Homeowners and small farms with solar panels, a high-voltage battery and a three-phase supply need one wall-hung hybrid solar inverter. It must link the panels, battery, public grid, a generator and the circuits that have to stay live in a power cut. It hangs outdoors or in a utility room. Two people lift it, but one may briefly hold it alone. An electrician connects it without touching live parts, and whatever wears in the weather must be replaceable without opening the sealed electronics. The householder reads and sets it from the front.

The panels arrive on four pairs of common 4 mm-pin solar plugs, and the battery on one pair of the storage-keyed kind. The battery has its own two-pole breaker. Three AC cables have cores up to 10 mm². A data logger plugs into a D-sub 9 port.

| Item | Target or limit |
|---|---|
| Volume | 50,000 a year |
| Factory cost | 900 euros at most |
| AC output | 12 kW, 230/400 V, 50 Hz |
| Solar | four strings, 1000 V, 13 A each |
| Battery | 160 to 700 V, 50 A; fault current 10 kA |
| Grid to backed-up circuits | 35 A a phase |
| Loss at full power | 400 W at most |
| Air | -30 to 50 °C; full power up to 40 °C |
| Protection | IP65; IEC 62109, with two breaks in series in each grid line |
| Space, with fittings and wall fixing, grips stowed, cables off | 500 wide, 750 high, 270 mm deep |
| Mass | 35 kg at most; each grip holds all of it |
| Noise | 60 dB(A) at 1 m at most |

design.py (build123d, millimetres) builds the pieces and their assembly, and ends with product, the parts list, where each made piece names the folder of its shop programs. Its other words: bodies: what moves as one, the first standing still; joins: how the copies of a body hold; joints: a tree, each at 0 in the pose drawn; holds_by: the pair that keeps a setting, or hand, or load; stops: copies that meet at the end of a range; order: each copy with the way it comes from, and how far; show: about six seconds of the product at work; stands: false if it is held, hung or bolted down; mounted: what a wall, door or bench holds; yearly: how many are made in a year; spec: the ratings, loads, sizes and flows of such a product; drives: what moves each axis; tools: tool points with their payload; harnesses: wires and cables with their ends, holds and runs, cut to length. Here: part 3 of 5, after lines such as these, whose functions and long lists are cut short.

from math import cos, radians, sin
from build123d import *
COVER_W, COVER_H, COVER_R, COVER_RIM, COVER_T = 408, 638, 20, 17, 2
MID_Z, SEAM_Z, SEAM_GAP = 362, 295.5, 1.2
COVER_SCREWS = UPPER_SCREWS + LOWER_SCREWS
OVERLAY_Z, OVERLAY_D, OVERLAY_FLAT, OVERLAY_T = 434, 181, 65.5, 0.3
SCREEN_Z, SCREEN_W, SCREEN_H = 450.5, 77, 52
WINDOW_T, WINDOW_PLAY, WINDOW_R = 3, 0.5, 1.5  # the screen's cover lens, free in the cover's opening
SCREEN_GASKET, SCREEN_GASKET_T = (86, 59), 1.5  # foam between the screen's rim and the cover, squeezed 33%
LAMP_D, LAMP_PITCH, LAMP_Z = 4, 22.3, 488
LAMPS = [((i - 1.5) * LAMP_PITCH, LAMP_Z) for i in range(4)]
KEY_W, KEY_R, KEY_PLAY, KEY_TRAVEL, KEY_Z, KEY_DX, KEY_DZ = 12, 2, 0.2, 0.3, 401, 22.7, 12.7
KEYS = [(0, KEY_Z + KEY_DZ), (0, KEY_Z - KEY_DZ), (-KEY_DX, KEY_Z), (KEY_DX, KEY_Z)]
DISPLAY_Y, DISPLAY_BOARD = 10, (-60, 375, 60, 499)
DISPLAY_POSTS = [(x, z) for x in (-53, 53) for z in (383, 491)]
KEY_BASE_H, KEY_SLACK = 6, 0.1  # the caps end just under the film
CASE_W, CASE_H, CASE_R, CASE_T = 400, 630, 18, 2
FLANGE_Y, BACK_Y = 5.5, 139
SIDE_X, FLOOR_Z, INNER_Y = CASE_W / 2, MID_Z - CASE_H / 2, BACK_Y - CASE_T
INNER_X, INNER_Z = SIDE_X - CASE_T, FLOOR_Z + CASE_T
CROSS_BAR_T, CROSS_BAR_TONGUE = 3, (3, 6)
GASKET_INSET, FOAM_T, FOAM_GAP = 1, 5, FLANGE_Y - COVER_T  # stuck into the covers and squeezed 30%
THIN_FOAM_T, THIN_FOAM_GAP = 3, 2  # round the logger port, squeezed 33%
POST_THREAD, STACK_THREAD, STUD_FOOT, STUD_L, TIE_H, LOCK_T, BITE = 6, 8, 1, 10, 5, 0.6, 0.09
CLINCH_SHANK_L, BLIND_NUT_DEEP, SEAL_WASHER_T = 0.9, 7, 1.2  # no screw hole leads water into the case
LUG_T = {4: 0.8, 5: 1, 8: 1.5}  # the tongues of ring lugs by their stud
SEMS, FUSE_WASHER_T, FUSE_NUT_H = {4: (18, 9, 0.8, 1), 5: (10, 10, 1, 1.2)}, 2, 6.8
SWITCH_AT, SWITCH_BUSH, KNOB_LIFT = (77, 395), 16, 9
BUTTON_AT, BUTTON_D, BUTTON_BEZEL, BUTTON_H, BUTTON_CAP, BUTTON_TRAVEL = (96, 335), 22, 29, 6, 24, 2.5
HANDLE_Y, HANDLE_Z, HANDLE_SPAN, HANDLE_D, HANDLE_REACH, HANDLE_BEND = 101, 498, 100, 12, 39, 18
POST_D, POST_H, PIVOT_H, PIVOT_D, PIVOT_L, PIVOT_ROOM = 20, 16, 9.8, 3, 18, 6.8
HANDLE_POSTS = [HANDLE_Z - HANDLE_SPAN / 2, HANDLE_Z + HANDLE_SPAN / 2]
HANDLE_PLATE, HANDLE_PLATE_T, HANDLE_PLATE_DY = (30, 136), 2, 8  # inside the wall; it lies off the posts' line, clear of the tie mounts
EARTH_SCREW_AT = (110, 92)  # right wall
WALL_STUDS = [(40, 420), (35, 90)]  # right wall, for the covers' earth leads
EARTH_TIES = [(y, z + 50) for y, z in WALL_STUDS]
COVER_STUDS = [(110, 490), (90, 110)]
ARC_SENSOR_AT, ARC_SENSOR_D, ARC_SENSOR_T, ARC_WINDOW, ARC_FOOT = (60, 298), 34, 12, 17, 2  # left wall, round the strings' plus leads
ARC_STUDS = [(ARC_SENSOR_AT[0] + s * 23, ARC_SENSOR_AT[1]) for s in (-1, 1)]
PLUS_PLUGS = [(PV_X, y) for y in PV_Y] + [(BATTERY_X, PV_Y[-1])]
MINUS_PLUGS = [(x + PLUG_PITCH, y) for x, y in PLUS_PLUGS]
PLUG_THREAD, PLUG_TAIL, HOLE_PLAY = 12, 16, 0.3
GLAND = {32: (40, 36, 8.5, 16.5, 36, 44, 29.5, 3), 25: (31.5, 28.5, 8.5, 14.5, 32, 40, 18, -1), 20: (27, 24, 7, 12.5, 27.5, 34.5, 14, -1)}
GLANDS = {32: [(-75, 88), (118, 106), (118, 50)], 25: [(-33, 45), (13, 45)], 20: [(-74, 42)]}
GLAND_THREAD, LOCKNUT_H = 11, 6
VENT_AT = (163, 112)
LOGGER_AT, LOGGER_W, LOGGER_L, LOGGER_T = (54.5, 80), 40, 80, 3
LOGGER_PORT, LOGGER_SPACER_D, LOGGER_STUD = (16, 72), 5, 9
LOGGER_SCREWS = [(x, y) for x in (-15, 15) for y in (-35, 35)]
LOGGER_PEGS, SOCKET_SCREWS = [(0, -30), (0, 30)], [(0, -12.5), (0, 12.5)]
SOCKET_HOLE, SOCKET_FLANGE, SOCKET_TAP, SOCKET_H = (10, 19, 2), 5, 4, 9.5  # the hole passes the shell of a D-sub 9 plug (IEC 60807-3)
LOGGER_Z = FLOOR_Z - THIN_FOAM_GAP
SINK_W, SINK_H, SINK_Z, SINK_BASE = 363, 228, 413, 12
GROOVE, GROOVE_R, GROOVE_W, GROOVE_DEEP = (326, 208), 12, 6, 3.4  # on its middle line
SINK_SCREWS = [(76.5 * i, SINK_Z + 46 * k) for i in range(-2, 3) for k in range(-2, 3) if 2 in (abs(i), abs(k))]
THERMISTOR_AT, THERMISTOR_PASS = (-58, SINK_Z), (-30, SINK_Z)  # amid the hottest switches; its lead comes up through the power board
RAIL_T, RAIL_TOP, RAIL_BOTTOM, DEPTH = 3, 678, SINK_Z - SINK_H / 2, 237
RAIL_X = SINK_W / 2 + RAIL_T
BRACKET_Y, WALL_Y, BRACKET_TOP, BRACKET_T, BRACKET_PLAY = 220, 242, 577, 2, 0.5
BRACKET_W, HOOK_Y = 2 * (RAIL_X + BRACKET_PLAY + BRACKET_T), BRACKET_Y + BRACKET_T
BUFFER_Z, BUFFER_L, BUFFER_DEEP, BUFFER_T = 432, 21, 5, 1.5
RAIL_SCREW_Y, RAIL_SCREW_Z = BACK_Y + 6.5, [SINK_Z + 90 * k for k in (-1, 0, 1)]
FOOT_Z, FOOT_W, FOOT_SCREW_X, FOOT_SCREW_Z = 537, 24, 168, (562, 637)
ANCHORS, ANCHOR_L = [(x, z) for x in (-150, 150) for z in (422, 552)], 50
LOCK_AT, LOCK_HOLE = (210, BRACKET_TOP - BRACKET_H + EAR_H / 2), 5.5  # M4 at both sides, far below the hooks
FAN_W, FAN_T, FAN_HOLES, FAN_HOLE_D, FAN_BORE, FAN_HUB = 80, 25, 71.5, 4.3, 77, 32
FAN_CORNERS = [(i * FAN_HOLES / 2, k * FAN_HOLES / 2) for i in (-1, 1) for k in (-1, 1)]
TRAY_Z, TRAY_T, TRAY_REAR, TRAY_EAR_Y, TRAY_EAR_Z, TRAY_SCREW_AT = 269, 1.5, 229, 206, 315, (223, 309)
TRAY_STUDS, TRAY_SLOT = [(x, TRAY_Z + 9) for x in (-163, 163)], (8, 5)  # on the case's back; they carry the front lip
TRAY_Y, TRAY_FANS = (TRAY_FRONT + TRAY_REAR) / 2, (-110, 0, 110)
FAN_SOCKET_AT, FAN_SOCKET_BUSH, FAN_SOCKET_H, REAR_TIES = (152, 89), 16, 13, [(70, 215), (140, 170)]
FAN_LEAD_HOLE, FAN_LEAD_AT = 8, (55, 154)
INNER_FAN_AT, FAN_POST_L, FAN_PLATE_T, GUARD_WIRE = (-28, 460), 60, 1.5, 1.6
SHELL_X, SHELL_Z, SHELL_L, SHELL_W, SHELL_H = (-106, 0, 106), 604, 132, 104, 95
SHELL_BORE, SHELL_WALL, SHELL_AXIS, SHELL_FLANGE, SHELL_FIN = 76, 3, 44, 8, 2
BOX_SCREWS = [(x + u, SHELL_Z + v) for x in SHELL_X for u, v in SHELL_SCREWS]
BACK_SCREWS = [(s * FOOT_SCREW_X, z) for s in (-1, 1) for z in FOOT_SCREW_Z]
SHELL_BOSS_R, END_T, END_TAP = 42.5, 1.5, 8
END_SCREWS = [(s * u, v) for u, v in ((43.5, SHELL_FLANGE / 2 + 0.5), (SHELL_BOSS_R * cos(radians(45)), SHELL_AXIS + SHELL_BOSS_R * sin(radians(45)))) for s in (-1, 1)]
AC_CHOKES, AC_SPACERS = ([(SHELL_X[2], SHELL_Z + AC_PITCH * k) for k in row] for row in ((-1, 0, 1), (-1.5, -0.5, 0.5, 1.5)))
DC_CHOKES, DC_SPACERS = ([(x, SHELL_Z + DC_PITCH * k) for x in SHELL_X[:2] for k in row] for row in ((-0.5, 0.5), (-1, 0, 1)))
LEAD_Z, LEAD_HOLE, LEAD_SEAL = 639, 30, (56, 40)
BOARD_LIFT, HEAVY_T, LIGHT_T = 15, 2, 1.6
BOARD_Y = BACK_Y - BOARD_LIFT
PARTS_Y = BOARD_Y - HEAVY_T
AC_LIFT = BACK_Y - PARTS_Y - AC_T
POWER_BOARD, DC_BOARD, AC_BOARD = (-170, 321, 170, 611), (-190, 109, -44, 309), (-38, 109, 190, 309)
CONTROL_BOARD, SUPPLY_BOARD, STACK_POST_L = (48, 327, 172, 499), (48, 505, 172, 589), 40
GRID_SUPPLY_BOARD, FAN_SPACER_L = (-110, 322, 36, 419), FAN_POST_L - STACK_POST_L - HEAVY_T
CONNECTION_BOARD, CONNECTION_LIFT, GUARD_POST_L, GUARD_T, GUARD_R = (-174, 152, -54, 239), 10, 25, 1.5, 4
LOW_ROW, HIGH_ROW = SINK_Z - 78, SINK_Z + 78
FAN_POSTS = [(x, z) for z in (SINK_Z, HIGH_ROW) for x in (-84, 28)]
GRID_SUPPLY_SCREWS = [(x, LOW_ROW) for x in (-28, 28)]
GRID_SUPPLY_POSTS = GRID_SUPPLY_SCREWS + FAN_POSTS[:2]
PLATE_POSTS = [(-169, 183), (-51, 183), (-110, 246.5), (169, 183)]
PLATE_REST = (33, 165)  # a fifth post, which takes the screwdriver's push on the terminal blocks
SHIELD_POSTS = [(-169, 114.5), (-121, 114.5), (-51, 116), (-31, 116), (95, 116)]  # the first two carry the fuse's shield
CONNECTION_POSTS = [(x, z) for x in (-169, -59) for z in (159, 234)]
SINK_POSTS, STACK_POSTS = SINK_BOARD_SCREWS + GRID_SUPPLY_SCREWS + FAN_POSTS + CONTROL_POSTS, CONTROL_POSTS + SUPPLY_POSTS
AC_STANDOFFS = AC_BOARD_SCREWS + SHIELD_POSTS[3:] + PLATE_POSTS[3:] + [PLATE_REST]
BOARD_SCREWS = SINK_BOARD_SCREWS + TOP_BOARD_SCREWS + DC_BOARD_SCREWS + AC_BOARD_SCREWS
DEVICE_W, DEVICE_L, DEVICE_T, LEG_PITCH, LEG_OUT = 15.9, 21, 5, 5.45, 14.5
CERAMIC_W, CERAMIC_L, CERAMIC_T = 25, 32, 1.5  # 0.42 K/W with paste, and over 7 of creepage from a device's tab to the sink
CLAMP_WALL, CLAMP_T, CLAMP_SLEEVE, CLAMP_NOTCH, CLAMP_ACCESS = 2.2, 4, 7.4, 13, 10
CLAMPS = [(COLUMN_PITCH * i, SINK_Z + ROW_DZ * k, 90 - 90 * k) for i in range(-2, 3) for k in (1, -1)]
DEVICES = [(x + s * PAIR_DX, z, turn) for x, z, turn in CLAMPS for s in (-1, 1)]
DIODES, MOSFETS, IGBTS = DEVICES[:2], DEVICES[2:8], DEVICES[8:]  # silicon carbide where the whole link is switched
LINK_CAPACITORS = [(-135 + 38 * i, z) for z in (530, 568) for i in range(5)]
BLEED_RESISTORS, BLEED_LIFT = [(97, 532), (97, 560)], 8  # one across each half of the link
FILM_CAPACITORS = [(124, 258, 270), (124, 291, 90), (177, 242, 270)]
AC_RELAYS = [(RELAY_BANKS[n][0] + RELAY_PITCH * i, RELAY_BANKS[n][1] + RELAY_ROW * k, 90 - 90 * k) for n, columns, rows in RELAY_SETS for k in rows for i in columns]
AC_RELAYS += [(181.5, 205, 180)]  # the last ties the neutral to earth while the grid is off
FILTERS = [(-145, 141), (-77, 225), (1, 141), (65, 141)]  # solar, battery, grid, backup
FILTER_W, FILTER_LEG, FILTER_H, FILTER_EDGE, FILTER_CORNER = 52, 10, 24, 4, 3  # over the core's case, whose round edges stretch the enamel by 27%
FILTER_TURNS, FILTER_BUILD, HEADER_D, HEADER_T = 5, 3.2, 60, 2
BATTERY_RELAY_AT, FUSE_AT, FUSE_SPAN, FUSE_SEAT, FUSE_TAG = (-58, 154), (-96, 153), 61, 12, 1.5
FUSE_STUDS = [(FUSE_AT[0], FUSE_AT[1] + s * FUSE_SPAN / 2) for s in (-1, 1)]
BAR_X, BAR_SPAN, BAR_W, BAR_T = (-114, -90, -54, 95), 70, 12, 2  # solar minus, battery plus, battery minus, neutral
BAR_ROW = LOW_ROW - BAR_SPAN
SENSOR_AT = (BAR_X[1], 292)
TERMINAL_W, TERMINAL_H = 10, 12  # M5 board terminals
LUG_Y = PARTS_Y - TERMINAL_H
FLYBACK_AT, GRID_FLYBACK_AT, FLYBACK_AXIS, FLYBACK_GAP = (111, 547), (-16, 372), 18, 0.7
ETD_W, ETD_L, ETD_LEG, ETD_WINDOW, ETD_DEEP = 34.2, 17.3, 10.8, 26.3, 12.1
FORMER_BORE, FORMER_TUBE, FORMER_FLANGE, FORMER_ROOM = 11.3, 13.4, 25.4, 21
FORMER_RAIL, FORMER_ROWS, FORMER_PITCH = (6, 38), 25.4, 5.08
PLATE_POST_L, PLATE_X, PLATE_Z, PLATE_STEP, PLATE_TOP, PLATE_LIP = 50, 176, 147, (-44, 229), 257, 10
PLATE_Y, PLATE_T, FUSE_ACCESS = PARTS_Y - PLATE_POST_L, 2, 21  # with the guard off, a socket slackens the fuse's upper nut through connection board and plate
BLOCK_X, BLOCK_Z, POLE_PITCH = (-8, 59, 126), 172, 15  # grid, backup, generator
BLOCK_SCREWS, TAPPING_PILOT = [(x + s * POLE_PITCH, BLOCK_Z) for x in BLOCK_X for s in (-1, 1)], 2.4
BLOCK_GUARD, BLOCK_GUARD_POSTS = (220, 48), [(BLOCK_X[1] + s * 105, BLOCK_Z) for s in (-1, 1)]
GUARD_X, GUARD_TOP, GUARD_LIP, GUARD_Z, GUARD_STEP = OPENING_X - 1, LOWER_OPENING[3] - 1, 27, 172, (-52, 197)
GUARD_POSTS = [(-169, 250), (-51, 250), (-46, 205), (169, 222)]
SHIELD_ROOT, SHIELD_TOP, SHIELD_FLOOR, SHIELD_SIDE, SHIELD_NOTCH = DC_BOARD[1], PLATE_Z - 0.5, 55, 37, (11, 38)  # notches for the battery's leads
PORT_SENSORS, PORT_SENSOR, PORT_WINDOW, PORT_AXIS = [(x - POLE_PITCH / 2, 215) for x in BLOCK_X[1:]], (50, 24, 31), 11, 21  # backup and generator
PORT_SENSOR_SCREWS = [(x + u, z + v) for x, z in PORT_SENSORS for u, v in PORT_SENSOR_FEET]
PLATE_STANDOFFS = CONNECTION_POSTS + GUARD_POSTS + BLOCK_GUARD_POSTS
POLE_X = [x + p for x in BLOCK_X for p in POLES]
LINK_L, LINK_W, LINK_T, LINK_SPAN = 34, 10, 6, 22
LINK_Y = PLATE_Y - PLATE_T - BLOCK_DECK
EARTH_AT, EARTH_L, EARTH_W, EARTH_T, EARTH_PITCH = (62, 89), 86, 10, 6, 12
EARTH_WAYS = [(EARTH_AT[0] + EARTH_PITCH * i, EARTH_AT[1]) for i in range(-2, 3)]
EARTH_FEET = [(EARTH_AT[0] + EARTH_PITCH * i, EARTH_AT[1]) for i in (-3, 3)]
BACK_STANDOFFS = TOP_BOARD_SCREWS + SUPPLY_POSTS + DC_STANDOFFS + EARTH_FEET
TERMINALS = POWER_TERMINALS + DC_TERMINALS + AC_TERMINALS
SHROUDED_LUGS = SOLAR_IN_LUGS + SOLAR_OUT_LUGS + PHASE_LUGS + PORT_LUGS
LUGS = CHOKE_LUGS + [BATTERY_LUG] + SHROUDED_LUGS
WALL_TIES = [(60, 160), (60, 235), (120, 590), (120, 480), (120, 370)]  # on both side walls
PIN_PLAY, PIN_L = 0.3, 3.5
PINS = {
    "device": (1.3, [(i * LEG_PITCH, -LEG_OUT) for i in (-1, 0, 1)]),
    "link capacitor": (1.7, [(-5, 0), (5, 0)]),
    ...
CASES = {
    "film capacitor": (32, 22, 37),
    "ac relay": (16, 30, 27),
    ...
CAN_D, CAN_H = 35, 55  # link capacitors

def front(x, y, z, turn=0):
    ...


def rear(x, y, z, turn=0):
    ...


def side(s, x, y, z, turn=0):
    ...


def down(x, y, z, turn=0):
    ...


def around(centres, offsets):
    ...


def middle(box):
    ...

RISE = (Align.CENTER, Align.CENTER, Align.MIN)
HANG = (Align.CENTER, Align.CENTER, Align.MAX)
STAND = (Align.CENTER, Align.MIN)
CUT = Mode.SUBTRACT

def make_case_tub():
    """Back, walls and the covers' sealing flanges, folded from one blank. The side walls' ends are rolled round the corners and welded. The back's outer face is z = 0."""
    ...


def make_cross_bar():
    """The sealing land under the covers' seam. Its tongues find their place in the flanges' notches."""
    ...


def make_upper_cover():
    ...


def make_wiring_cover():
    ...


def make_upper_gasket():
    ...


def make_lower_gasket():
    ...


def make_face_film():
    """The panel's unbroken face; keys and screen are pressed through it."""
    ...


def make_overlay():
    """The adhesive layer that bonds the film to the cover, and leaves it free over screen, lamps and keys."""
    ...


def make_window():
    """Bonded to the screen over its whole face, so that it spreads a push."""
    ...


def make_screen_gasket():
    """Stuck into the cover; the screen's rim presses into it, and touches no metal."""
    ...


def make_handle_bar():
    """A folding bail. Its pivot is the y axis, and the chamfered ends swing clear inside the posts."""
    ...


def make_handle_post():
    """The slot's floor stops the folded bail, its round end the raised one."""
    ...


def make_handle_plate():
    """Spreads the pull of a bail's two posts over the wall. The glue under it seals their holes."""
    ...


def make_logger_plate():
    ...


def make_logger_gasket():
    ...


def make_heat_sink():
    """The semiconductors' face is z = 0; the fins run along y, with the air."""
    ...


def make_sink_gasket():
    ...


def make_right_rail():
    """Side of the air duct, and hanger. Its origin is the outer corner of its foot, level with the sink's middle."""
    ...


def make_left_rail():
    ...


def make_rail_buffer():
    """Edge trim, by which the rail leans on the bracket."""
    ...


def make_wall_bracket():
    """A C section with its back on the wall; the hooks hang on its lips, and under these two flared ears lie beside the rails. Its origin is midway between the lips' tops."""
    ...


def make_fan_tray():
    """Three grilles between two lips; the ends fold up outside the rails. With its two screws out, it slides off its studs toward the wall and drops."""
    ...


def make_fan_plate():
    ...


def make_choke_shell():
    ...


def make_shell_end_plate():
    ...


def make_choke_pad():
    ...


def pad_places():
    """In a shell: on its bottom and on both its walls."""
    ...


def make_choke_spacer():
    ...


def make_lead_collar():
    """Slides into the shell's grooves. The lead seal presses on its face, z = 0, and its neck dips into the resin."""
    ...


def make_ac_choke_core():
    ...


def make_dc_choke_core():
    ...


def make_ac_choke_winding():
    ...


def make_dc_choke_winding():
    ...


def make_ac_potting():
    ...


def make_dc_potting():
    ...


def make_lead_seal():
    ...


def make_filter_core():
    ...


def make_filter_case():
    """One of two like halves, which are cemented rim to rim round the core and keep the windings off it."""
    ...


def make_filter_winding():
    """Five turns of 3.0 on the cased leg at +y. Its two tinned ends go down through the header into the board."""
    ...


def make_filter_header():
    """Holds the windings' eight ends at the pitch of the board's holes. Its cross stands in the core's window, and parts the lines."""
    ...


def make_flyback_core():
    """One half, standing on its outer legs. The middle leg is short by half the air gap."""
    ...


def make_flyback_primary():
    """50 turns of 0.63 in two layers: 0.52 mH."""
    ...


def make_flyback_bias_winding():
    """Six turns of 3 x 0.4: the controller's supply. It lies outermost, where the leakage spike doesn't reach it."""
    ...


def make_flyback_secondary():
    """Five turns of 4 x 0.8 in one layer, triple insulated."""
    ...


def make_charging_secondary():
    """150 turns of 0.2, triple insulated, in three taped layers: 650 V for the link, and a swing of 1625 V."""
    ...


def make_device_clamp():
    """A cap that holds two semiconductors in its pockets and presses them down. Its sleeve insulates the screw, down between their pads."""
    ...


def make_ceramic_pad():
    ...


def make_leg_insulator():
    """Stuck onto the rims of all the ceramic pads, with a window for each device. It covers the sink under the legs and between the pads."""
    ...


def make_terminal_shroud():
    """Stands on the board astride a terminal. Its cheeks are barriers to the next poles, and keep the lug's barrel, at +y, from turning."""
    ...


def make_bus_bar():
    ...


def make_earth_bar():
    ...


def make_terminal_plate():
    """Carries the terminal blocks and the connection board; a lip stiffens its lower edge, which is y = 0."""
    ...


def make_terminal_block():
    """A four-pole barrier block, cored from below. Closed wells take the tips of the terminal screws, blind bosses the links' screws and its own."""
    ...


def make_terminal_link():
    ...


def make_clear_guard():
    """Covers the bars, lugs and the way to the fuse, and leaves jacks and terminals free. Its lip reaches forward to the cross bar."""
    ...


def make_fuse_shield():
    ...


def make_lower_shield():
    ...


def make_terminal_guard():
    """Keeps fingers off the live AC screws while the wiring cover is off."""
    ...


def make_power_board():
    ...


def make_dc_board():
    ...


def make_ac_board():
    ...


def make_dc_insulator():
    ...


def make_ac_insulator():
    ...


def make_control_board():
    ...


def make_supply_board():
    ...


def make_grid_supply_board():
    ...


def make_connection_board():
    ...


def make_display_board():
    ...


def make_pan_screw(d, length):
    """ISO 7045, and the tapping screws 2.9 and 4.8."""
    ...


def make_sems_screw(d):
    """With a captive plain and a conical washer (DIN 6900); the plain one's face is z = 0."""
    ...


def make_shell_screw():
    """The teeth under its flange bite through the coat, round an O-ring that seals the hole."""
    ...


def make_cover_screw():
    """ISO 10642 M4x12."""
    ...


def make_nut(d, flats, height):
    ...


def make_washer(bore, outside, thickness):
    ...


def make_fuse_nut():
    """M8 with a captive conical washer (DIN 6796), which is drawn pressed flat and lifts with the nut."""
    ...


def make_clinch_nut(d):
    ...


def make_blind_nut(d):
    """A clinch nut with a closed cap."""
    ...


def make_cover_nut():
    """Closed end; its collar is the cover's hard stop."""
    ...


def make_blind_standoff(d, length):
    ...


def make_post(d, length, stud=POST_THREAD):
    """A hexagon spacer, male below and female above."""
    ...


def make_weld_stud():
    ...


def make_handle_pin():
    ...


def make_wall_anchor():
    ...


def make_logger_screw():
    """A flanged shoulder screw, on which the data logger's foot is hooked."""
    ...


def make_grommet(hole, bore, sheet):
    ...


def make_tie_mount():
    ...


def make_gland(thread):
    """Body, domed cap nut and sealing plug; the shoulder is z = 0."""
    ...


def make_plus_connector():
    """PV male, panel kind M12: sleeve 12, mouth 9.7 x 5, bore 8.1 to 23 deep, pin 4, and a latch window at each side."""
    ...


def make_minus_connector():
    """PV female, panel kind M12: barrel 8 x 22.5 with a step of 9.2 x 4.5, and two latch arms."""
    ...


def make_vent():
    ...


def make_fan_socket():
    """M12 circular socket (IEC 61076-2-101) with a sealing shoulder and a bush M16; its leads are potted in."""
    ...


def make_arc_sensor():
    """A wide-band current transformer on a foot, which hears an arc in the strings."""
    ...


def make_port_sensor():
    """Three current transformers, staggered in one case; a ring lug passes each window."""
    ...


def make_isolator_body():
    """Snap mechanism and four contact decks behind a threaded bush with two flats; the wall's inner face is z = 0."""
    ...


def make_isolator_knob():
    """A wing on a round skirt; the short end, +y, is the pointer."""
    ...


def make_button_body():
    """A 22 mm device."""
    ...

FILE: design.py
def make_button_cap():
    with BuildPart() as cap:
        Cylinder(BUTTON_CAP / 2, 2.3, align=RISE)
        fillet(cap.edges().sort_by(Axis.Z)[-1], 0.5)
        Cylinder(6, 10, align=HANG)
    return cap.part


def solder_pins(kind):
    d, places = PINS[kind]
    with BuildSketch(mode=Mode.PRIVATE) as pins:
        with Locations(places):
            Circle(d / 2)
    return pins.sketch


def boxed_part(kind, radius=1):
    pins, (length, width, height) = solder_pins(kind), CASES[kind]
    with BuildPart() as part:
        with BuildSketch():
            RectangleRounded(length, width, radius)
        extrude(amount=height)
        extrude(pins, amount=-PIN_L)
    return part.part


def make_key_base():
    case, height = boxed_part("key"), CASES["key"][2]
    with BuildPart() as base:
        add(case)
        with BuildSketch(Plane.XY.offset(height)):
            RectangleRounded(KEY_W + 0.1, KEY_W + 0.1, KEY_R)
        extrude(amount=-3 - KEY_TRAVEL, mode=CUT)
    return base.part


def make_key_cap():
    with BuildPart() as cap:
        with BuildSketch(Plane.XY.offset(-3)):
            RectangleRounded(KEY_W, KEY_W, KEY_R)
        extrude(amount=3 + DISPLAY_Y - KEY_BASE_H + OVERLAY_T - KEY_SLACK)
        fillet(cap.edges().group_by(Axis.Z)[-1], 0.3)
    return cap.part


def make_light_pipe():
    with BuildPart() as pipe:
        Cylinder(LAMP_D / 2, COVER_T + OVERLAY_T, align=RISE)
        Cylinder((LAMP_D + BITE) / 2, COVER_T, align=RISE)
        Cylinder(LAMP_D / 2 + 0.5, 6, align=HANG)
    return pipe.part


def make_fan_frame():
    """The air leaves past the motor's struts, at the top."""
    with BuildPart() as frame:
        with BuildSketch():
            RectangleRounded(FAN_W, FAN_W, 4)
            Circle(FAN_BORE / 2, mode=CUT)
            with Locations(FAN_CORNERS):
                Circle(FAN_HOLE_D / 2, mode=CUT)
        extrude(amount=FAN_T)
        with BuildSketch(Plane.XY.offset(FAN_T)):
            Circle(FAN_HUB / 2)
            Rectangle(FAN_W, 3, rotation=45)
            Rectangle(FAN_W, 3, rotation=-45)
        extrude(amount=-2.5)
        with Locations((0, 0, FAN_T)):
            Cylinder(FAN_HUB / 2 - 3, FAN_T - 4, align=HANG)
    return frame.part


def make_fan_rotor():
    """It turns against the clock as seen from the intake."""
    with BuildPart() as blade:
        for radius, chord, pitch in ((FAN_HUB / 2 - 2, 15, 55), (FAN_BORE / 2 - 2.5, 24, 35)):
            with BuildSketch(Plane.YZ.offset(radius)):
                with Locations((0, 12)):
                    Rectangle(chord, 1.2, rotation=pitch)
        loft()
    with BuildPart() as rotor:
        with Locations((0, 0, 2)):
            Cylinder(FAN_HUB / 2, FAN_T - 5.5, align=RISE)
        with PolarLocations(0, 7):
            add(blade.part)
        with Locations((0, 0, 4)):
            Cylinder(FAN_HUB / 2 - 2.95, FAN_T, align=RISE, mode=CUT)
    return rotor.part


def make_fan_guard():
    with BuildPart() as guard:
        with BuildSketch():
            for angle in (45, -45):
                Rectangle(FAN_HOLES / cos(radians(45)), GUARD_WIRE, rotation=angle)
            with Locations(FAN_CORNERS):
                Circle(2.5 + GUARD_WIRE)
                Circle(2.5, mode=CUT)
        extrude(amount=GUARD_WIRE)
        with BuildSketch(Plane.XZ):
            with Locations([(radius, 1.25 * GUARD_WIRE) for radius in range(8, 39, 6)]):
                Circle(GUARD_WIRE / 2)
        revolve(axis=Axis.Z)
    return guard.part


def make_to247():
    """Lies on its back, with its legs bent up through the power board."""
    root, tip = -DEVICE_L / 2, BOARD_LIFT + HEAVY_T - CERAMIC_T + 1.5
    with BuildPart() as device:
        Box(DEVICE_W, DEVICE_L, DEVICE_T, align=RISE)
        with BuildSketch(*[Plane.YZ.offset(i * LEG_PITCH) for i in (-1, 0, 1)]):
            Polygon((root, 2.4), (root, 3), (0.3 - LEG_OUT, 3), (0.3 - LEG_OUT, tip), (-0.3 - LEG_OUT, tip), (-0.3 - LEG_OUT, 2.4), align=None)
        extrude(amount=0.6, both=True)
    return device.part


def make_thermistor():
    with BuildPart() as sensor:
        Cylinder(4, 0.8, align=RISE)
        Box(8, 4, 0.8, align=(Align.MIN, Align.CENTER, Align.MIN))
        with Locations((6, 0, 0)):
            Box(10, 4, 4, align=(Align.MIN, Align.CENTER, Align.MIN))
        Hole(2.15)
    return sensor.part


def make_link_capacitor():
    pins = solder_pins("link capacitor")
    with BuildPart() as can:
        Cylinder(CAN_D / 2, CAN_H, align=RISE)
        fillet(can.edges().filter_by(GeomType.CIRCLE), 1.5)
        with Locations((0, 0, CAN_H)):
            Cylinder(14, 0.4, align=HANG, mode=CUT)
        with Locations((0, 0, 5)):
            Torus(18, 1.3, mode=CUT)
        extrude(pins, amount=-PIN_L)
    return can.part


def make_bleed_resistor():
    """Its legs hold it off the board, which its heat would brown."""
    d, pins = PINS["bleed resistor"]
    x = pins[1][0]
    with BuildPart() as resistor:
        with BuildLine():
            FilletPolyline((-x, 0, -PIN_L), (-x, 0, BLEED_LIFT), (x, 0, BLEED_LIFT), (x, 0, -PIN_L), radius=2 * d)
        with BuildSketch(Plane((-x, 0, -PIN_L), z_dir=(0, 0, 1))):
            Circle(d / 2)
        sweep()
        with Locations((0, 0, BLEED_LIFT)):
            Cylinder(2.6, 16.7, rotation=(0, 90, 0))
    return resistor.part


def make_flyback_former():
    """A reel on two pin rails, which carry the core."""
    pins = solder_pins("former")
    axis = Plane.YZ.shift_origin((0, 0, FLYBACK_AXIS))
    with BuildPart() as former:
        with BuildSketch():
            with GridLocations(FORMER_ROOM + FORMER_RAIL[0], 0, 2, 1):
                Rectangle(*FORMER_RAIL)
        extrude(amount=FLYBACK_AXIS - ETD_LEG / 2)
        with BuildSketch(axis):
            Circle(FORMER_FLANGE / 2)
            Circle(FORMER_BORE / 2, mode=CUT)
        extrude(amount=ETD_DEEP - 0.3, both=True)
        with BuildSketch(axis):
            Circle(FORMER_FLANGE / 2)
            Circle(FORMER_TUBE / 2, mode=CUT)
        extrude(amount=FORMER_ROOM / 2, both=True, mode=CUT)
        extrude(pins, amount=-PIN_L)
    return former.part


def make_board_terminal():
    block = boxed_part("terminal", 0.4)
    with BuildPart() as terminal:
        add(block)
        with Locations((0, 0, TERMINAL_H)):
            Hole(2.5, TERMINAL_H - 2)
    return terminal.part


def make_fuse_stud():
    block = boxed_part("fuse stud")
    with BuildPart() as stud:
        add(block)
        Cylinder(4, FUSE_SEAT + 14, align=RISE)
    return stud.part


def make_battery_fuse():
    """Strip fuse 61, on studs M8. Its upper tag is slotted, and slides out downward from under the slackened nut."""
    with BuildPart() as fuse:
        with BuildSketch():
            RectangleRounded(16, FUSE_SPAN + 17, 2)
            with GridLocations(0, FUSE_SPAN, 1, 2):
                Circle(4.3, mode=CUT)
            with Locations((0, FUSE_SPAN / 2)):
                Rectangle(8.6, 17, align=STAND, mode=CUT)
        extrude(amount=FUSE_TAG)
        with Locations((0, 0, FUSE_TAG / 2)):
            Cylinder(10, 40, rotation=(90, 0, 0))
    return fuse.part


def make_current_sensor():
    case = boxed_part("sensor")
    with BuildPart() as sensor:
        add(case)
        with Locations((0, 0, TERMINAL_H + BAR_T / 2)):
            Box(BAR_W + 2, 14, BAR_T + 2, mode=CUT)
    return sensor.part


def make_logger_socket():
    """D-sub 9 (IEC 60807-3). Its flange seals on the plate's inner face, round the shell and two blind inserts."""
    shell = 6.2
    with BuildPart() as socket:
        with BuildSketch():
            RectangleRounded(14, 34, 2)
        extrude(amount=SOCKET_FLANGE)
        with Locations(SOCKET_SCREWS):
            Cylinder(1.5, SOCKET_TAP, align=RISE, mode=CUT)
        with BuildSketch(Plane.XY.offset(-shell)):
            RectangleRounded(7.9, 16.3, 2)
        extrude(amount=shell + SOCKET_H)
        with Locations([(x, 2.77 * (i - (n - 1) / 2), -shell) for x, n in ((-1.42, 5), (1.42, 4)) for i in range(n)]):
            Cylinder(0.55, 4, align=RISE, mode=CUT)
    return socket.part


# ---------------------------------------------------------------- Assembly

SIDES = (-1, 1)
STACK_Y, FAN_PLATE_Y = PARTS_Y - STACK_POST_L, PARTS_Y - FAN_POST_L
CONNECTION_Y = PLATE_Y - CONNECTION_LIFT
FILTER_Y = PARTS_Y - HEADER_T - FILTER_BUILD - FILTER_H / 2
GUARD_Y = CONNECTION_Y - GUARD_POST_L
FLYBACKS = [(x, STACK_Y - t, z) for (x, z), t in ((FLYBACK_AT, LIGHT_T), (GRID_FLYBACK_AT, HEAVY_T))]
FLYBACK_HALVES = [Pos(x, 0, 0) * side(s, 0, y - FLYBACK_AXIS, z, 90) for x, y, z in FLYBACKS for s in SIDES]
FUSE_Y = PARTS_Y - FUSE_SEAT - FUSE_TAG
FUSE_JOINTS = [front(x, FUSE_Y - lug, z) for (x, z), lug in zip(FUSE_STUDS, (LUG_T[8], 0))]
EARTH_JOINTS = [side(-1, -INNER_X, *p) for p in WALL_STUDS] + [rear(x, COVER_T, z) for x, z in COVER_STUDS]
EARTH_SEAT = STUD_FOOT + LOCK_T
ARC_JOINTS = [side(1, -INNER_X, *p) for p in ARC_STUDS]
RAIL_NUTS = [place for s in SIDES for place in (*(side(-s, -SINK_W / 2, *at) for at in (TRAY_SCREW_AT, LOCK_AT)), *(rear(s * FOOT_SCREW_X, BACK_Y + RAIL_T, z) for z in FOOT_SCREW_Z))]
SHELLS = [(x, SHELL_Z) for x in SHELL_X]
TRAY_SCREWS = around([(x, TRAY_Y) for x in TRAY_FANS], FAN_CORNERS)
FAN_PLACES = [Pos(x, TRAY_Y, TRAY_Z + TRAY_T) for x in TRAY_FANS] + [rear(INNER_FAN_AT[0], FAN_PLATE_Y, INNER_FAN_AT[1])]


def copies(piece, places):
    return [place * piece for place in places]


def lifted(piece, height, places):
    return [place * Pos(0, 0, height) * piece for place in places]


def facing(piece, y, places, way=front):
    return [way(p[0], y, *p[1:]) * piece for p in places]


def hanging(piece, z, places, turn=0):
    return [down(x, y, z, turn) * piece for x, y in places]


def standing(piece, z, places):
    return [Pos(x, y, z) * piece for x, y in places]


def centred(box, y):
    return front(middle(box)[0], y, middle(box)[1])


if __name__ == "__main__":
    m3x6, m3x8, m4x8, m4x10, m5x8, fan_screw = (make_pan_screw(*size) for size in ((3, 6), (3, 8), (4, 8), (4, 10), (5, 8), (4.8, 13)))
    plus, minus, to247, m4_nut, m12_nut = make_plus_connector(), make_minus_connector(), make_to247(), make_nut(4, 7, 3.2), make_nut(PLUG_THREAD, 17, LOCKNUT_H)
    sems, m3_standoff, guard_post, stud, tie_mount = make_sems_screw(5), make_blind_standoff(3, DISPLAY_Y), make_post(3, GUARD_POST_L), make_weld_stud(), make_tie_mount()
    m4_lock, m5_lock, m4_seal = make_washer(4.3, 8, LOCK_T), make_washer(5.3, 10, LOCK_T), make_washer(4.1, 9, SEAL_WASHER_T)
    assembly = Compound(children=[
        front(0, BACK_Y, MID_Z) * make_case_tub(),  # Case tub-1
        front(0, FLANGE_Y + CROSS_BAR_T, SEAM_Z) * make_cross_bar(),  # Cross bar-1
        *facing(make_cover_nut(), FLANGE_Y, COVER_SCREWS),  # Cover nut
        *facing(make_blind_standoff(4, BOARD_LIFT), BACK_Y, BACK_STANDOFFS),  # Back standoff
        *facing(make_blind_standoff(4, AC_LIFT), BACK_Y, AC_STANDOFFS),  # Short standoff
        *copies(stud, EARTH_JOINTS),  # Earth stud
        *lifted(m4_lock, STUD_FOOT, EARTH_JOINTS),  # Small lock washer
        *lifted(m4_nut, EARTH_SEAT + LUG_T[4], EARTH_JOINTS),  # Earth nut
        *copies(stud, ARC_JOINTS),  # Sensor stud
        side(1, STUD_FOOT - INNER_X, *ARC_SENSOR_AT) * make_arc_sensor(),  # Arc sensor-1
        *lifted(m4_nut, STUD_FOOT + ARC_FOOT, ARC_JOINTS),  # Sensor nut
        side(-1, -INNER_X, *EARTH_SCREW_AT) * make_blind_nut(5),  # Earth clinch nut-1
        *copies(m5_lock, [side(1, SIDE_X, *EARTH_SCREW_AT)]),  # Large lock washer
        side(1, SIDE_X + LOCK_T, *EARTH_SCREW_AT) * m5x8,  # Outside earth screw-1
        front(0, COVER_T + FOAM_T, MID_Z) * make_upper_gasket(),  # Upper gasket-1
        front(0, COVER_T + FOAM_T, MID_Z) * make_lower_gasket(),  # Lower gasket-1
        front(0, 0, MID_Z) * make_upper_cover(),  # Upper cover-1
        front(0, 0, MID_Z) * make_wiring_cover(),  # Wiring cover-1
        *facing(make_cover_screw(), 0, COVER_SCREWS),  # Cover screw
        front(0, 0, OVERLAY_Z) * make_overlay(),  # Overlay-1
        front(0, -OVERLAY_T, OVERLAY_Z) * make_face_film(),  # Face film-1
        front(0, WINDOW_T, SCREEN_Z) * make_window(),  # Window-1
        *facing(make_light_pipe(), COVER_T, LAMPS),  # Light pipe
        *facing(m3_standoff, 0, DISPLAY_POSTS, rear),  # Display standoff
        centred(DISPLAY_BOARD, DISPLAY_Y + LIGHT_T) * make_display_board(),  # Display board-1
        front(0, DISPLAY_Y, SCREEN_Z) * boxed_part("screen"),  # Screen-1
        *facing(make_key_base(), DISPLAY_Y, KEYS),  # Key base
        *facing(make_key_cap(), DISPLAY_Y - KEY_BASE_H, KEYS),  # Key cap

        front(0, COVER_T + SCREEN_GASKET_T, SCREEN_Z) * make_screen_gasket(),  # Screen gasket-1
        *facing(m3x6, DISPLAY_Y + LIGHT_T, DISPLAY_POSTS, rear),  # Display screw
        *copies(make_handle_bar(), [side(s, SIDE_X + PIVOT_H, HANDLE_Y, HANDLE_Z, 90 + 90 * s) for s in SIDES]),  # Handle bar
        *copies(make_handle_post(), [side(s, SIDE_X, HANDLE_Y, z, 90 + 90 * s) for s in SIDES for z in HANDLE_POSTS]),  # Handle post
        *copies(make_handle_pin(), [way(s * (SIDE_X + PIVOT_H), HANDLE_Y, z + k * PIVOT_L / 2) for s in SIDES for k, z, way in zip(SIDES, HANDLE_POSTS, (Pos, down))]),  # Handle pin
        *copies(make_handle_plate(), [side(-s, -INNER_X, HANDLE_Y - HANDLE_PLATE_DY, HANDLE_Z, 90 + 90 * s) for s in SIDES]),  # Handle plate
        *copies(make_washer(5.1, 10, SEAL_WASHER_T), [side(-s, HANDLE_PLATE_T - INNER_X, HANDLE_Y, z) for s in SIDES for z in HANDLE_POSTS]),  # Handle washer
        *copies(make_nut(5, 8, 4.7), [side(-s, HANDLE_PLATE_T + SEAL_WASHER_T - INNER_X, HANDLE_Y, z) for s in SIDES for z in HANDLE_POSTS]),  # Handle nut
        side(-1, INNER_X, *SWITCH_AT) * make_isolator_body(),  # Isolator body-1
        side(-1, SIDE_X, *SWITCH_AT, 30) * make_nut(SWITCH_BUSH, 22.5, 4),  # Isolator nut-1
        side(-1, SIDE_X + KNOB_LIFT, *SWITCH_AT) * make_isolator_knob(),  # Isolator knob-1
        side(-1, SIDE_X, *BUTTON_AT) * make_button_body(),  # Button body-1
        side(-1, SIDE_X + BUTTON_H - 2, *BUTTON_AT) * make_button_cap(),  # Button cap-1
        side(1, -INNER_X, *BUTTON_AT) * make_nut(BUTTON_D, 25, 3),  # Button nut-1
        *hanging(plus, FLOOR_Z, PLUS_PLUGS[:4]),  # Solar plus connector
        *hanging(minus, FLOOR_Z, MINUS_PLUGS[:4]),  # Solar minus connector
        *hanging(plus, FLOOR_Z, PLUS_PLUGS[4:]),  # Battery plus connector
        *hanging(minus, FLOOR_Z, MINUS_PLUGS[4:]),  # Battery minus connector
        down(*VENT_AT, FLOOR_Z) * make_vent(),  # Vent-1
        *standing(m12_nut, INNER_Z, PLUS_PLUGS + MINUS_PLUGS + [VENT_AT]),  # Panel nut
        *hanging(make_gland(32), FLOOR_Z, GLANDS[32]),  # Large gland
        *hanging(make_gland(25), FLOOR_Z, GLANDS[25]),  # Middle gland
        *hanging(make_gland(20), FLOOR_Z, GLANDS[20], 30),  # Small gland
        *standing(make_nut(32, GLAND[32][0], LOCKNUT_H), INNER_Z, GLANDS[32]),  # Large locknut
        *standing(make_nut(25, GLAND[25][0], LOCKNUT_H), INNER_Z, GLANDS[25]),  # Middle locknut
        *standing(make_nut(20, GLAND[20][0], LOCKNUT_H), INNER_Z, GLANDS[20]),  # Small locknut
        *facing(make_fan_socket(), BACK_Y, [FAN_SOCKET_AT], rear),  # Fan socket
        *facing(make_nut(FAN_SOCKET_BUSH, 22.5, 4), INNER_Y, [FAN_SOCKET_AT]),  # Fan socket nut
        Pos(*LOGGER_AT, LOGGER_Z) * make_logger_gasket(),  # Logger gasket-1
        *standing(make_washer(3.2, LOGGER_SPACER_D, THIN_FOAM_GAP), LOGGER_Z, around([LOGGER_AT], LOGGER_SCREWS)),  # Logger spacer
        down(*LOGGER_AT, LOGGER_Z) * make_logger_plate(),  # Logger plate-1
        Pos(*LOGGER_AT, LOGGER_Z) * make_logger_socket(),  # Logger socket-1
        *hanging(m3x6, LOGGER_Z - LOGGER_T, around([LOGGER_AT], SOCKET_SCREWS)),  # Socket screw
        *standing(make_blind_nut(3), INNER_Z, around([LOGGER_AT], LOGGER_SCREWS)),  # Floor clinch nut
        *hanging(make_pan_screw(3, 12), LOGGER_Z - LOGGER_T, around([LOGGER_AT], LOGGER_SCREWS)),  # Logger plate screw
        *hanging(make_logger_screw(), LOGGER_Z - LOGGER_T, around([LOGGER_AT], LOGGER_PEGS)),  # Logger screw
        *standing(m4_seal, LOGGER_Z, around([LOGGER_AT], LOGGER_PEGS)),  # Logger washer
        *standing(m4_nut, LOGGER_Z + SEAL_WASHER_T, around([LOGGER_AT], LOGGER_PEGS)),  # Logger nut
        front(0, BACK_Y, SINK_Z) * make_heat_sink(),  # Heat sink-1
        front(0, BACK_Y + GROOVE_DEEP, SINK_Z) * make_sink_gasket(),  # Sink gasket-1
        *facing(m4_lock, INNER_Y, SINK_SCREWS),  # Sink lock washer
        *facing(m4x8, INNER_Y - LOCK_T, SINK_SCREWS),  # Sink screw
        Pos(-RAIL_X, BACK_Y, SINK_Z) * make_left_rail(),  # Left rail-1
        Pos(RAIL_X, BACK_Y, SINK_Z) * make_right_rail(),  # Right rail-1
        *copies(make_rail_buffer(), [Pos(s * (RAIL_X - RAIL_T / 2), BRACKET_Y, BUFFER_Z) for s in SIDES]),  # Rail buffer
        *copies(make_pan_screw(5, 12), [side(s, RAIL_X, RAIL_SCREW_Y, z) for s in SIDES for z in RAIL_SCREW_Z]),  # Rail screw
        *facing(m4_seal, INNER_Y, BACK_SCREWS),  # Sealing washer
        *facing(m4x10, INNER_Y - SEAL_WASHER_T, BACK_SCREWS),  # Back screw
        Pos(0, BRACKET_Y, BRACKET_TOP) * make_wall_bracket(),  # Wall bracket-1
        *facing(make_wall_anchor(), WALL_Y - BRACKET_T, ANCHORS),  # Wall anchor
        *copies(make_clinch_nut(4), RAIL_NUTS),  # Rail clinch nut
        *copies(m4x10, [side(s, BRACKET_W / 2, *LOCK_AT) for s in SIDES]),  # Lock screw
        Pos(0, TRAY_Y, TRAY_Z) * make_fan_tray(),  # Fan tray-1
        *copies(m4_lock, [side(s, RAIL_X + TRAY_T, *TRAY_SCREW_AT) for s in SIDES]),  # Tray lock washer
        *copies(m4x8, [side(s, RAIL_X + TRAY_T + LOCK_T, *TRAY_SCREW_AT) for s in SIDES]),  # Tray screw
        *facing(stud, BACK_Y, TRAY_STUDS, rear),  # Tray stud
        *standing(make_grommet(FAN_LEAD_HOLE, 4, TRAY_T), TRAY_Z + TRAY_T / 2, [FAN_LEAD_AT]),  # Tray grommet
        *copies(make_fan_frame(), FAN_PLACES),  # Fan frame
        *copies(make_fan_rotor(), FAN_PLACES),  # Fan rotor
        *hanging(fan_screw, TRAY_Z, TRAY_SCREWS),  # Fan screw
        *facing(make_fan_plate(), FAN_PLATE_Y, [INNER_FAN_AT]),  # Fan plate
        *facing(make_fan_guard(), FAN_PLATE_Y - FAN_PLATE_T, [INNER_FAN_AT]),  # Fan guard
        *facing(fan_screw, FAN_PLATE_Y - FAN_PLATE_T - GUARD_WIRE, around([INNER_FAN_AT], FAN_CORNERS)),  # Inside fan screw
        *facing(make_choke_shell(), BACK_Y, SHELLS, Pos),  # Choke shell
        *facing(make_shell_end_plate(), BACK_Y, around(SHELLS, [(0, s * (SHELL_L + END_T) / 2) for s in SIDES]), Pos),  # Shell end plate
        *copies(m3x8, [way(x + u, BACK_Y + v, SHELL_Z + s * (SHELL_L / 2 + END_T)) for x in SHELL_X for s, way in zip(SIDES, (down, Pos)) for u, v in END_SCREWS]),  # End plate screw
        *facing(make_shell_screw(), INNER_Y, BOX_SCREWS),  # Shell screw
        *copies(make_choke_pad(), [Pos(x, BACK_Y, z) * place for x, z in SHELLS for place in pad_places()]),  # Choke pad
        *facing(make_choke_spacer(), BACK_Y + SHELL_AXIS, DC_SPACERS + AC_SPACERS, Pos),  # Choke spacer
        *facing(make_lead_collar(), BACK_Y + FOAM_GAP, [(x, LEAD_Z) for x in SHELL_X], rear),  # Lead collar
        *facing(make_dc_choke_core(), BACK_Y + SHELL_AXIS, DC_CHOKES, Pos),  # DC choke core
        *facing(make_dc_choke_winding(), BACK_Y + SHELL_AXIS, DC_CHOKES, Pos),  # DC choke winding
        *facing(make_ac_choke_core(), BACK_Y + SHELL_AXIS, AC_CHOKES, Pos),  # AC choke core
        *facing(make_ac_choke_winding(), BACK_Y + SHELL_AXIS, AC_CHOKES, Pos),  # AC choke winding
        *facing(make_dc_potting(), BACK_Y, SHELLS[:2], Pos),  # DC potting
        *facing(make_ac_potting(), BACK_Y, SHELLS[2:], Pos),  # AC potting
        *facing(make_lead_seal(), BACK_Y + FOAM_T, [(x, LEAD_Z) for x in SHELL_X]),  # Lead seal
        *facing(make_grommet(LEAD_HOLE, 23, CASE_T), BACK_Y - CASE_T / 2, [(x, LEAD_Z) for x in SHELL_X]),  # Grommet
        *facing(make_ceramic_pad(), BACK_Y, DEVICES),  # Ceramic pad
        front(0, BACK_Y - CERAMIC_T, SINK_Z) * make_leg_insulator(),  # Leg insulator-1
        *facing(to247, BACK_Y - CERAMIC_T, DIODES),  # Boost diode
        *facing(to247, BACK_Y - CERAMIC_T, MOSFETS),  # MOSFET
        *facing(to247, BACK_Y - CERAMIC_T, IGBTS),  # IGBT
        *facing(make_device_clamp(), BACK_Y - CERAMIC_T - DEVICE_T, CLAMPS),  # Device clamp
        *facing(make_sems_screw(4), BACK_Y - CERAMIC_T - DEVICE_T - CLAMP_T, CLAMPS),  # Clamp screw
        *facing(make_thermistor(), BACK_Y, [THERMISTOR_AT]),  # Thermistor
        *facing(make_pan_screw(4, 6), BACK_Y - 0.8, [THERMISTOR_AT]),  # Thermistor screw
        *facing(make_post(4, BOARD_LIFT), BACK_Y, SINK_POSTS),  # Sink post
        centred(POWER_BOARD, BOARD_Y) * make_power_board(),  # Power board-1
        centred(DC_BOARD, INNER_Y) * make_dc_insulator(),  # DC insulator-1
        centred(AC_BOARD, INNER_Y) * make_ac_insulator(),  # AC insulator-1
        centred(DC_BOARD, BOARD_Y) * make_dc_board(),  # DC board-1
        centred(AC_BOARD, BACK_Y - AC_LIFT) * make_ac_board(),  # AC board-1
        *facing(m4x8, PARTS_Y, BOARD_SCREWS),  # Board screw
        *facing(make_link_capacitor(), PARTS_Y, LINK_CAPACITORS),  # Link capacitor
        *facing(make_bleed_resistor(), PARTS_Y, BLEED_RESISTORS),  # Bleed resistor
        *facing(boxed_part("film capacitor"), PARTS_Y, FILM_CAPACITORS),  # Film capacitor
        *facing(boxed_part("ac relay"), PARTS_Y, AC_RELAYS),  # AC relay
        *facing(boxed_part("battery relay"), PARTS_Y, [BATTERY_RELAY_AT]),  # Battery relay
        *facing(make_current_sensor(), PARTS_Y, [SENSOR_AT]),  # Current sensor
        *facing(make_filter_header(), PARTS_Y, FILTERS),  # Filter header
        *facing(make_filter_core(), FILTER_Y, FILTERS),  # Filter core
        *copies(make_filter_case(), [way(x, FILTER_Y, z) for x, z in FILTERS for way in (front, rear)]),  # Filter case
        *facing(make_filter_winding(), FILTER_Y, [(x, z, a) for x, z in FILTERS for a in range(0, 360, 90)]),  # Filter winding
        *facing(make_fuse_stud(), PARTS_Y, FUSE_STUDS),  # Fuse stud
        *facing(make_battery_fuse(), PARTS_Y - FUSE_SEAT, [FUSE_AT]),  # Battery fuse
        *copies(make_fuse_nut(), FUSE_JOINTS),  # Fuse nut
        *facing(make_board_terminal(), PARTS_Y, TERMINALS),  # Board terminal
        *facing(make_terminal_shroud(), PARTS_Y, SHROUDED_LUGS),  # Terminal shroud
        *facing(sems, LUG_Y - LUG_T[5], LUGS),  # Lug screw
        *facing(make_bus_bar(), LUG_Y, [(x, BAR_ROW + BAR_SPAN / 2) for x in BAR_X]),  # Bus bar
        *facing(sems, LUG_Y - BAR_T, [(x, z) for x in BAR_X for z in (BAR_ROW, LOW_ROW)]),  # Bar screw
        *facing(make_post(4, STACK_POST_L, STACK_THREAD), PARTS_Y, STACK_POSTS),  # Stack post
        *facing(make_post(4, STACK_POST_L), PARTS_Y, GRID_SUPPLY_POSTS),  # Deck post
        *facing(make_post(4, FAN_POST_L), PARTS_Y, FAN_POSTS[2:]),  # Fan post
        *facing(make_post(4, FAN_SPACER_L), STACK_Y - HEAVY_T, FAN_POSTS[:2]),  # Fan spacer
        *facing(make_post(4, PLATE_POST_L), PARTS_Y, PLATE_POSTS + [PLATE_REST]),  # Plate post
        *facing(make_post(4, STACK_POST_L), PARTS_Y, SHIELD_POSTS),  # Shield post
        rear(0, STACK_Y - GUARD_T, SHIELD_ROOT, 180) * make_lower_shield(),  # Lower shield-1
        rear(0, STACK_Y - GUARD_T, SHIELD_ROOT, 180) * make_fuse_shield(),  # Fuse shield-1
        *facing(m4x8, STACK_Y - GUARD_T, SHIELD_POSTS),  # Shield screw
        centred(CONTROL_BOARD, STACK_Y) * make_control_board(),  # Control board-1
        centred(SUPPLY_BOARD, STACK_Y) * make_supply_board(),  # Supply board-1
        centred(GRID_SUPPLY_BOARD, STACK_Y) * make_grid_supply_board(),  # Grid supply board-1
        *copies(make_flyback_former(), [front(*p) for p in FLYBACKS]),  # Flyback former
        *copies(make_flyback_primary(), FLYBACK_HALVES[::2]),  # Flyback primary
        *copies(make_flyback_bias_winding(), FLYBACK_HALVES[::2]),  # Flyback bias winding
        FLYBACK_HALVES[0] * make_flyback_secondary(),  # Flyback secondary-1
        FLYBACK_HALVES[2] * make_charging_secondary(),  # Charging secondary-1
        *copies(make_flyback_core(), FLYBACK_HALVES),  # Flyback core
        *facing(m4x10, STACK_Y - LIGHT_T, STACK_POSTS),  # Stack screw
        *facing(m4x8, STACK_Y - HEAVY_T, GRID_SUPPLY_SCREWS),  # Deck screw
        *facing(m4x8, FAN_PLATE_Y - FAN_PLATE_T, FAN_POSTS),  # Plate screw
        *facing(m4x8, PLATE_Y - PLATE_T, PLATE_POSTS),  # Plate screw
        front(0, PLATE_Y, PLATE_Z) * make_terminal_plate(),  # Terminal plate-1
        *facing(make_terminal_block(), PLATE_Y - PLATE_T, [(x, BLOCK_Z) for x in BLOCK_X]),  # Terminal block
        *facing(make_terminal_link(), LINK_Y, [(x, BLOCK_Z) for x in POLE_X]),  # Terminal link
        *facing(make_port_sensor(), PLATE_Y - PLATE_T, PORT_SENSORS),  # Port sensor
        *facing(make_pan_screw(2.9, 9.5), PLATE_Y, BLOCK_SCREWS + PORT_SENSOR_SCREWS, rear),  # Block screw
        *facing(make_pan_screw(2.9, 13), LINK_Y - LINK_T, [(x, BLOCK_Z) for x in POLE_X]),  # Link screw
        *facing(sems, LINK_Y - LINK_T - LUG_T[5], [(x, BLOCK_Z + LINK_SPAN / 2) for x in POLE_X]),  # Terminal screw
        *facing(sems, LINK_Y - LINK_T, [(x, BLOCK_Z - LINK_SPAN / 2) for x in POLE_X]),  # Terminal screw
        *facing(m3_standoff, PLATE_Y, PLATE_STANDOFFS),  # Plate standoff
        centred(CONNECTION_BOARD, CONNECTION_Y) * make_connection_board(),  # Connection board-1
        *facing(m3x6, CONNECTION_Y - LIGHT_T, CONNECTION_POSTS),  # Connection screw
        *facing(guard_post, CONNECTION_Y, GUARD_POSTS + BLOCK_GUARD_POSTS),  # Guard post
        front(0, GUARD_Y, GUARD_TOP - 2 * GUARD_T) * make_clear_guard(),  # Clear guard-1
        front(BLOCK_X[1], GUARD_Y, BLOCK_Z) * make_terminal_guard(),  # Terminal guard-1
        *facing(m3x8, GUARD_Y - GUARD_T, GUARD_POSTS + BLOCK_GUARD_POSTS),  # Guard screw
        *facing(make_earth_bar(), BOARD_Y, [EARTH_AT]),  # Earth bar
        *facing(m4_lock, BOARD_Y - EARTH_T, EARTH_FEET),  # Small lock washer
        *facing(m5_lock, BOARD_Y - EARTH_T, EARTH_WAYS),  # Large lock washer
        *facing(make_pan_screw(4, 12), BOARD_Y - EARTH_T - LOCK_T, EARTH_FEET),  # Earth bar screw
        *facing(m5x8, BOARD_Y - EARTH_T - LOCK_T, EARTH_WAYS),  # Earth screw
        *copies(tie_mount, [side(-s, -INNER_X, *p) for s in SIDES for p in WALL_TIES]),  # Tie mount
        *copies(tie_mount, [side(-1, -INNER_X, *p) for p in EARTH_TIES]),  # Tie mount
        *facing(tie_mount, BACK_Y, REAR_TIES, rear),  # Tie mount
    ])


# ---------------------------------------------------------------- Product

WHITE, GREY, BLACK = "#eaeaea paint", "#c4c4c4 paint", "black plastic"
SHEET, GALVANISED = "aluminium 5052-H32", "galvanised steel DX51D"
FRONT, REAR, LEFT, RIGHT, ABOVE, BELOW = [0, -1, 0], [0, 1, 0], [-1, 0, 0], [1, 0, 0], [0, 0, 1], [0, 0, -1]
PITCH = {3: 0.5, 4: 0.7, 5: 0.8, 8: 1.25, 12: 1.5, 16: 1.5, 20: 1.5, 22: 1, 25: 1.5, 32: 1.5}
KEY_NAMES = ["key up", "key down", "key escape", "key enter"]
FAN_NAMES = ["left fan", "middle fan", "right fan", "inside fan"]
HANDLE_NAMES = ["left handle", "right handle"]


def each(name, first, last=None):
    """Copies 1 to first, or first to last."""
    return [f"{name}-{k}" for k in (range(first, last + 1) if last else range(1, first + 1))]


def batch(name, size, k):
    """The k-th set of so many copies, counted from 0."""
    return each(name, size * k + 1, size * (k + 1))


def thread(d, z0, z1, male=False, at=(0, 0)):
    return {"male": male, "d": d, "pitch": PITCH[d], "from": [*at, z0], "to": [*at, z1]}


def made(material, finish, *names, **more):
    return {name: {"folder": name.lower().replace(" ", "_"), "material": material, "finish": finish, **more} for name in names}


def standard(size, *names):
    return {name: {"bought": size, "finish": "stainless steel"} for name in names}


def unit(name, finish, grams, *threads, **more):
    return {"bought": name, "finish": finish, "grams": grams, **({"threads": list(threads)} if threads else {}), **more}


def spacer(material, finish, d, length, grams, stud=POST_THREAD):
    return unit(f"hexagon spacer M{d}x{length} male-female, {material}", finish, grams, thread(d, 0, -stud, True), thread(d, length, length - 2 * d - 1), material=material)


def sprung_screw(d, grams):
    length, across, *washers = SEMS[d]
    return unit(f"screw and washer assembly M{d}x{length}, plain and conical washer, stainless", "stainless steel", grams, thread(d, 0, sum(washers) - length, True))


def standoff(d, length, grams):
    return unit(f"blind self-clinching standoff M{d}x{length}, stainless", "stainless steel", grams, thread(d, length, length - 2 * d - 1))


def blind_nut(d, grams):
    return unit(f"blind self-clinching nut M{d}, stainless", "stainless steel", grams, thread(d, -CLINCH_SHANK_L, BLIND_NUT_DEEP))


def gland(d, grams):
    return unit(f"cable gland M{d}x1.5 IP68, polyamide", BLACK, grams, thread(d, 0, -GLAND_THREAD, True), material="PA6")


def locknut(d, grams, height=LOCKNUT_H):
    return unit(f"locknut M{d}x{PITCH[d]}, polyamide", BLACK, grams, thread(d, 0, height), material="PA6")
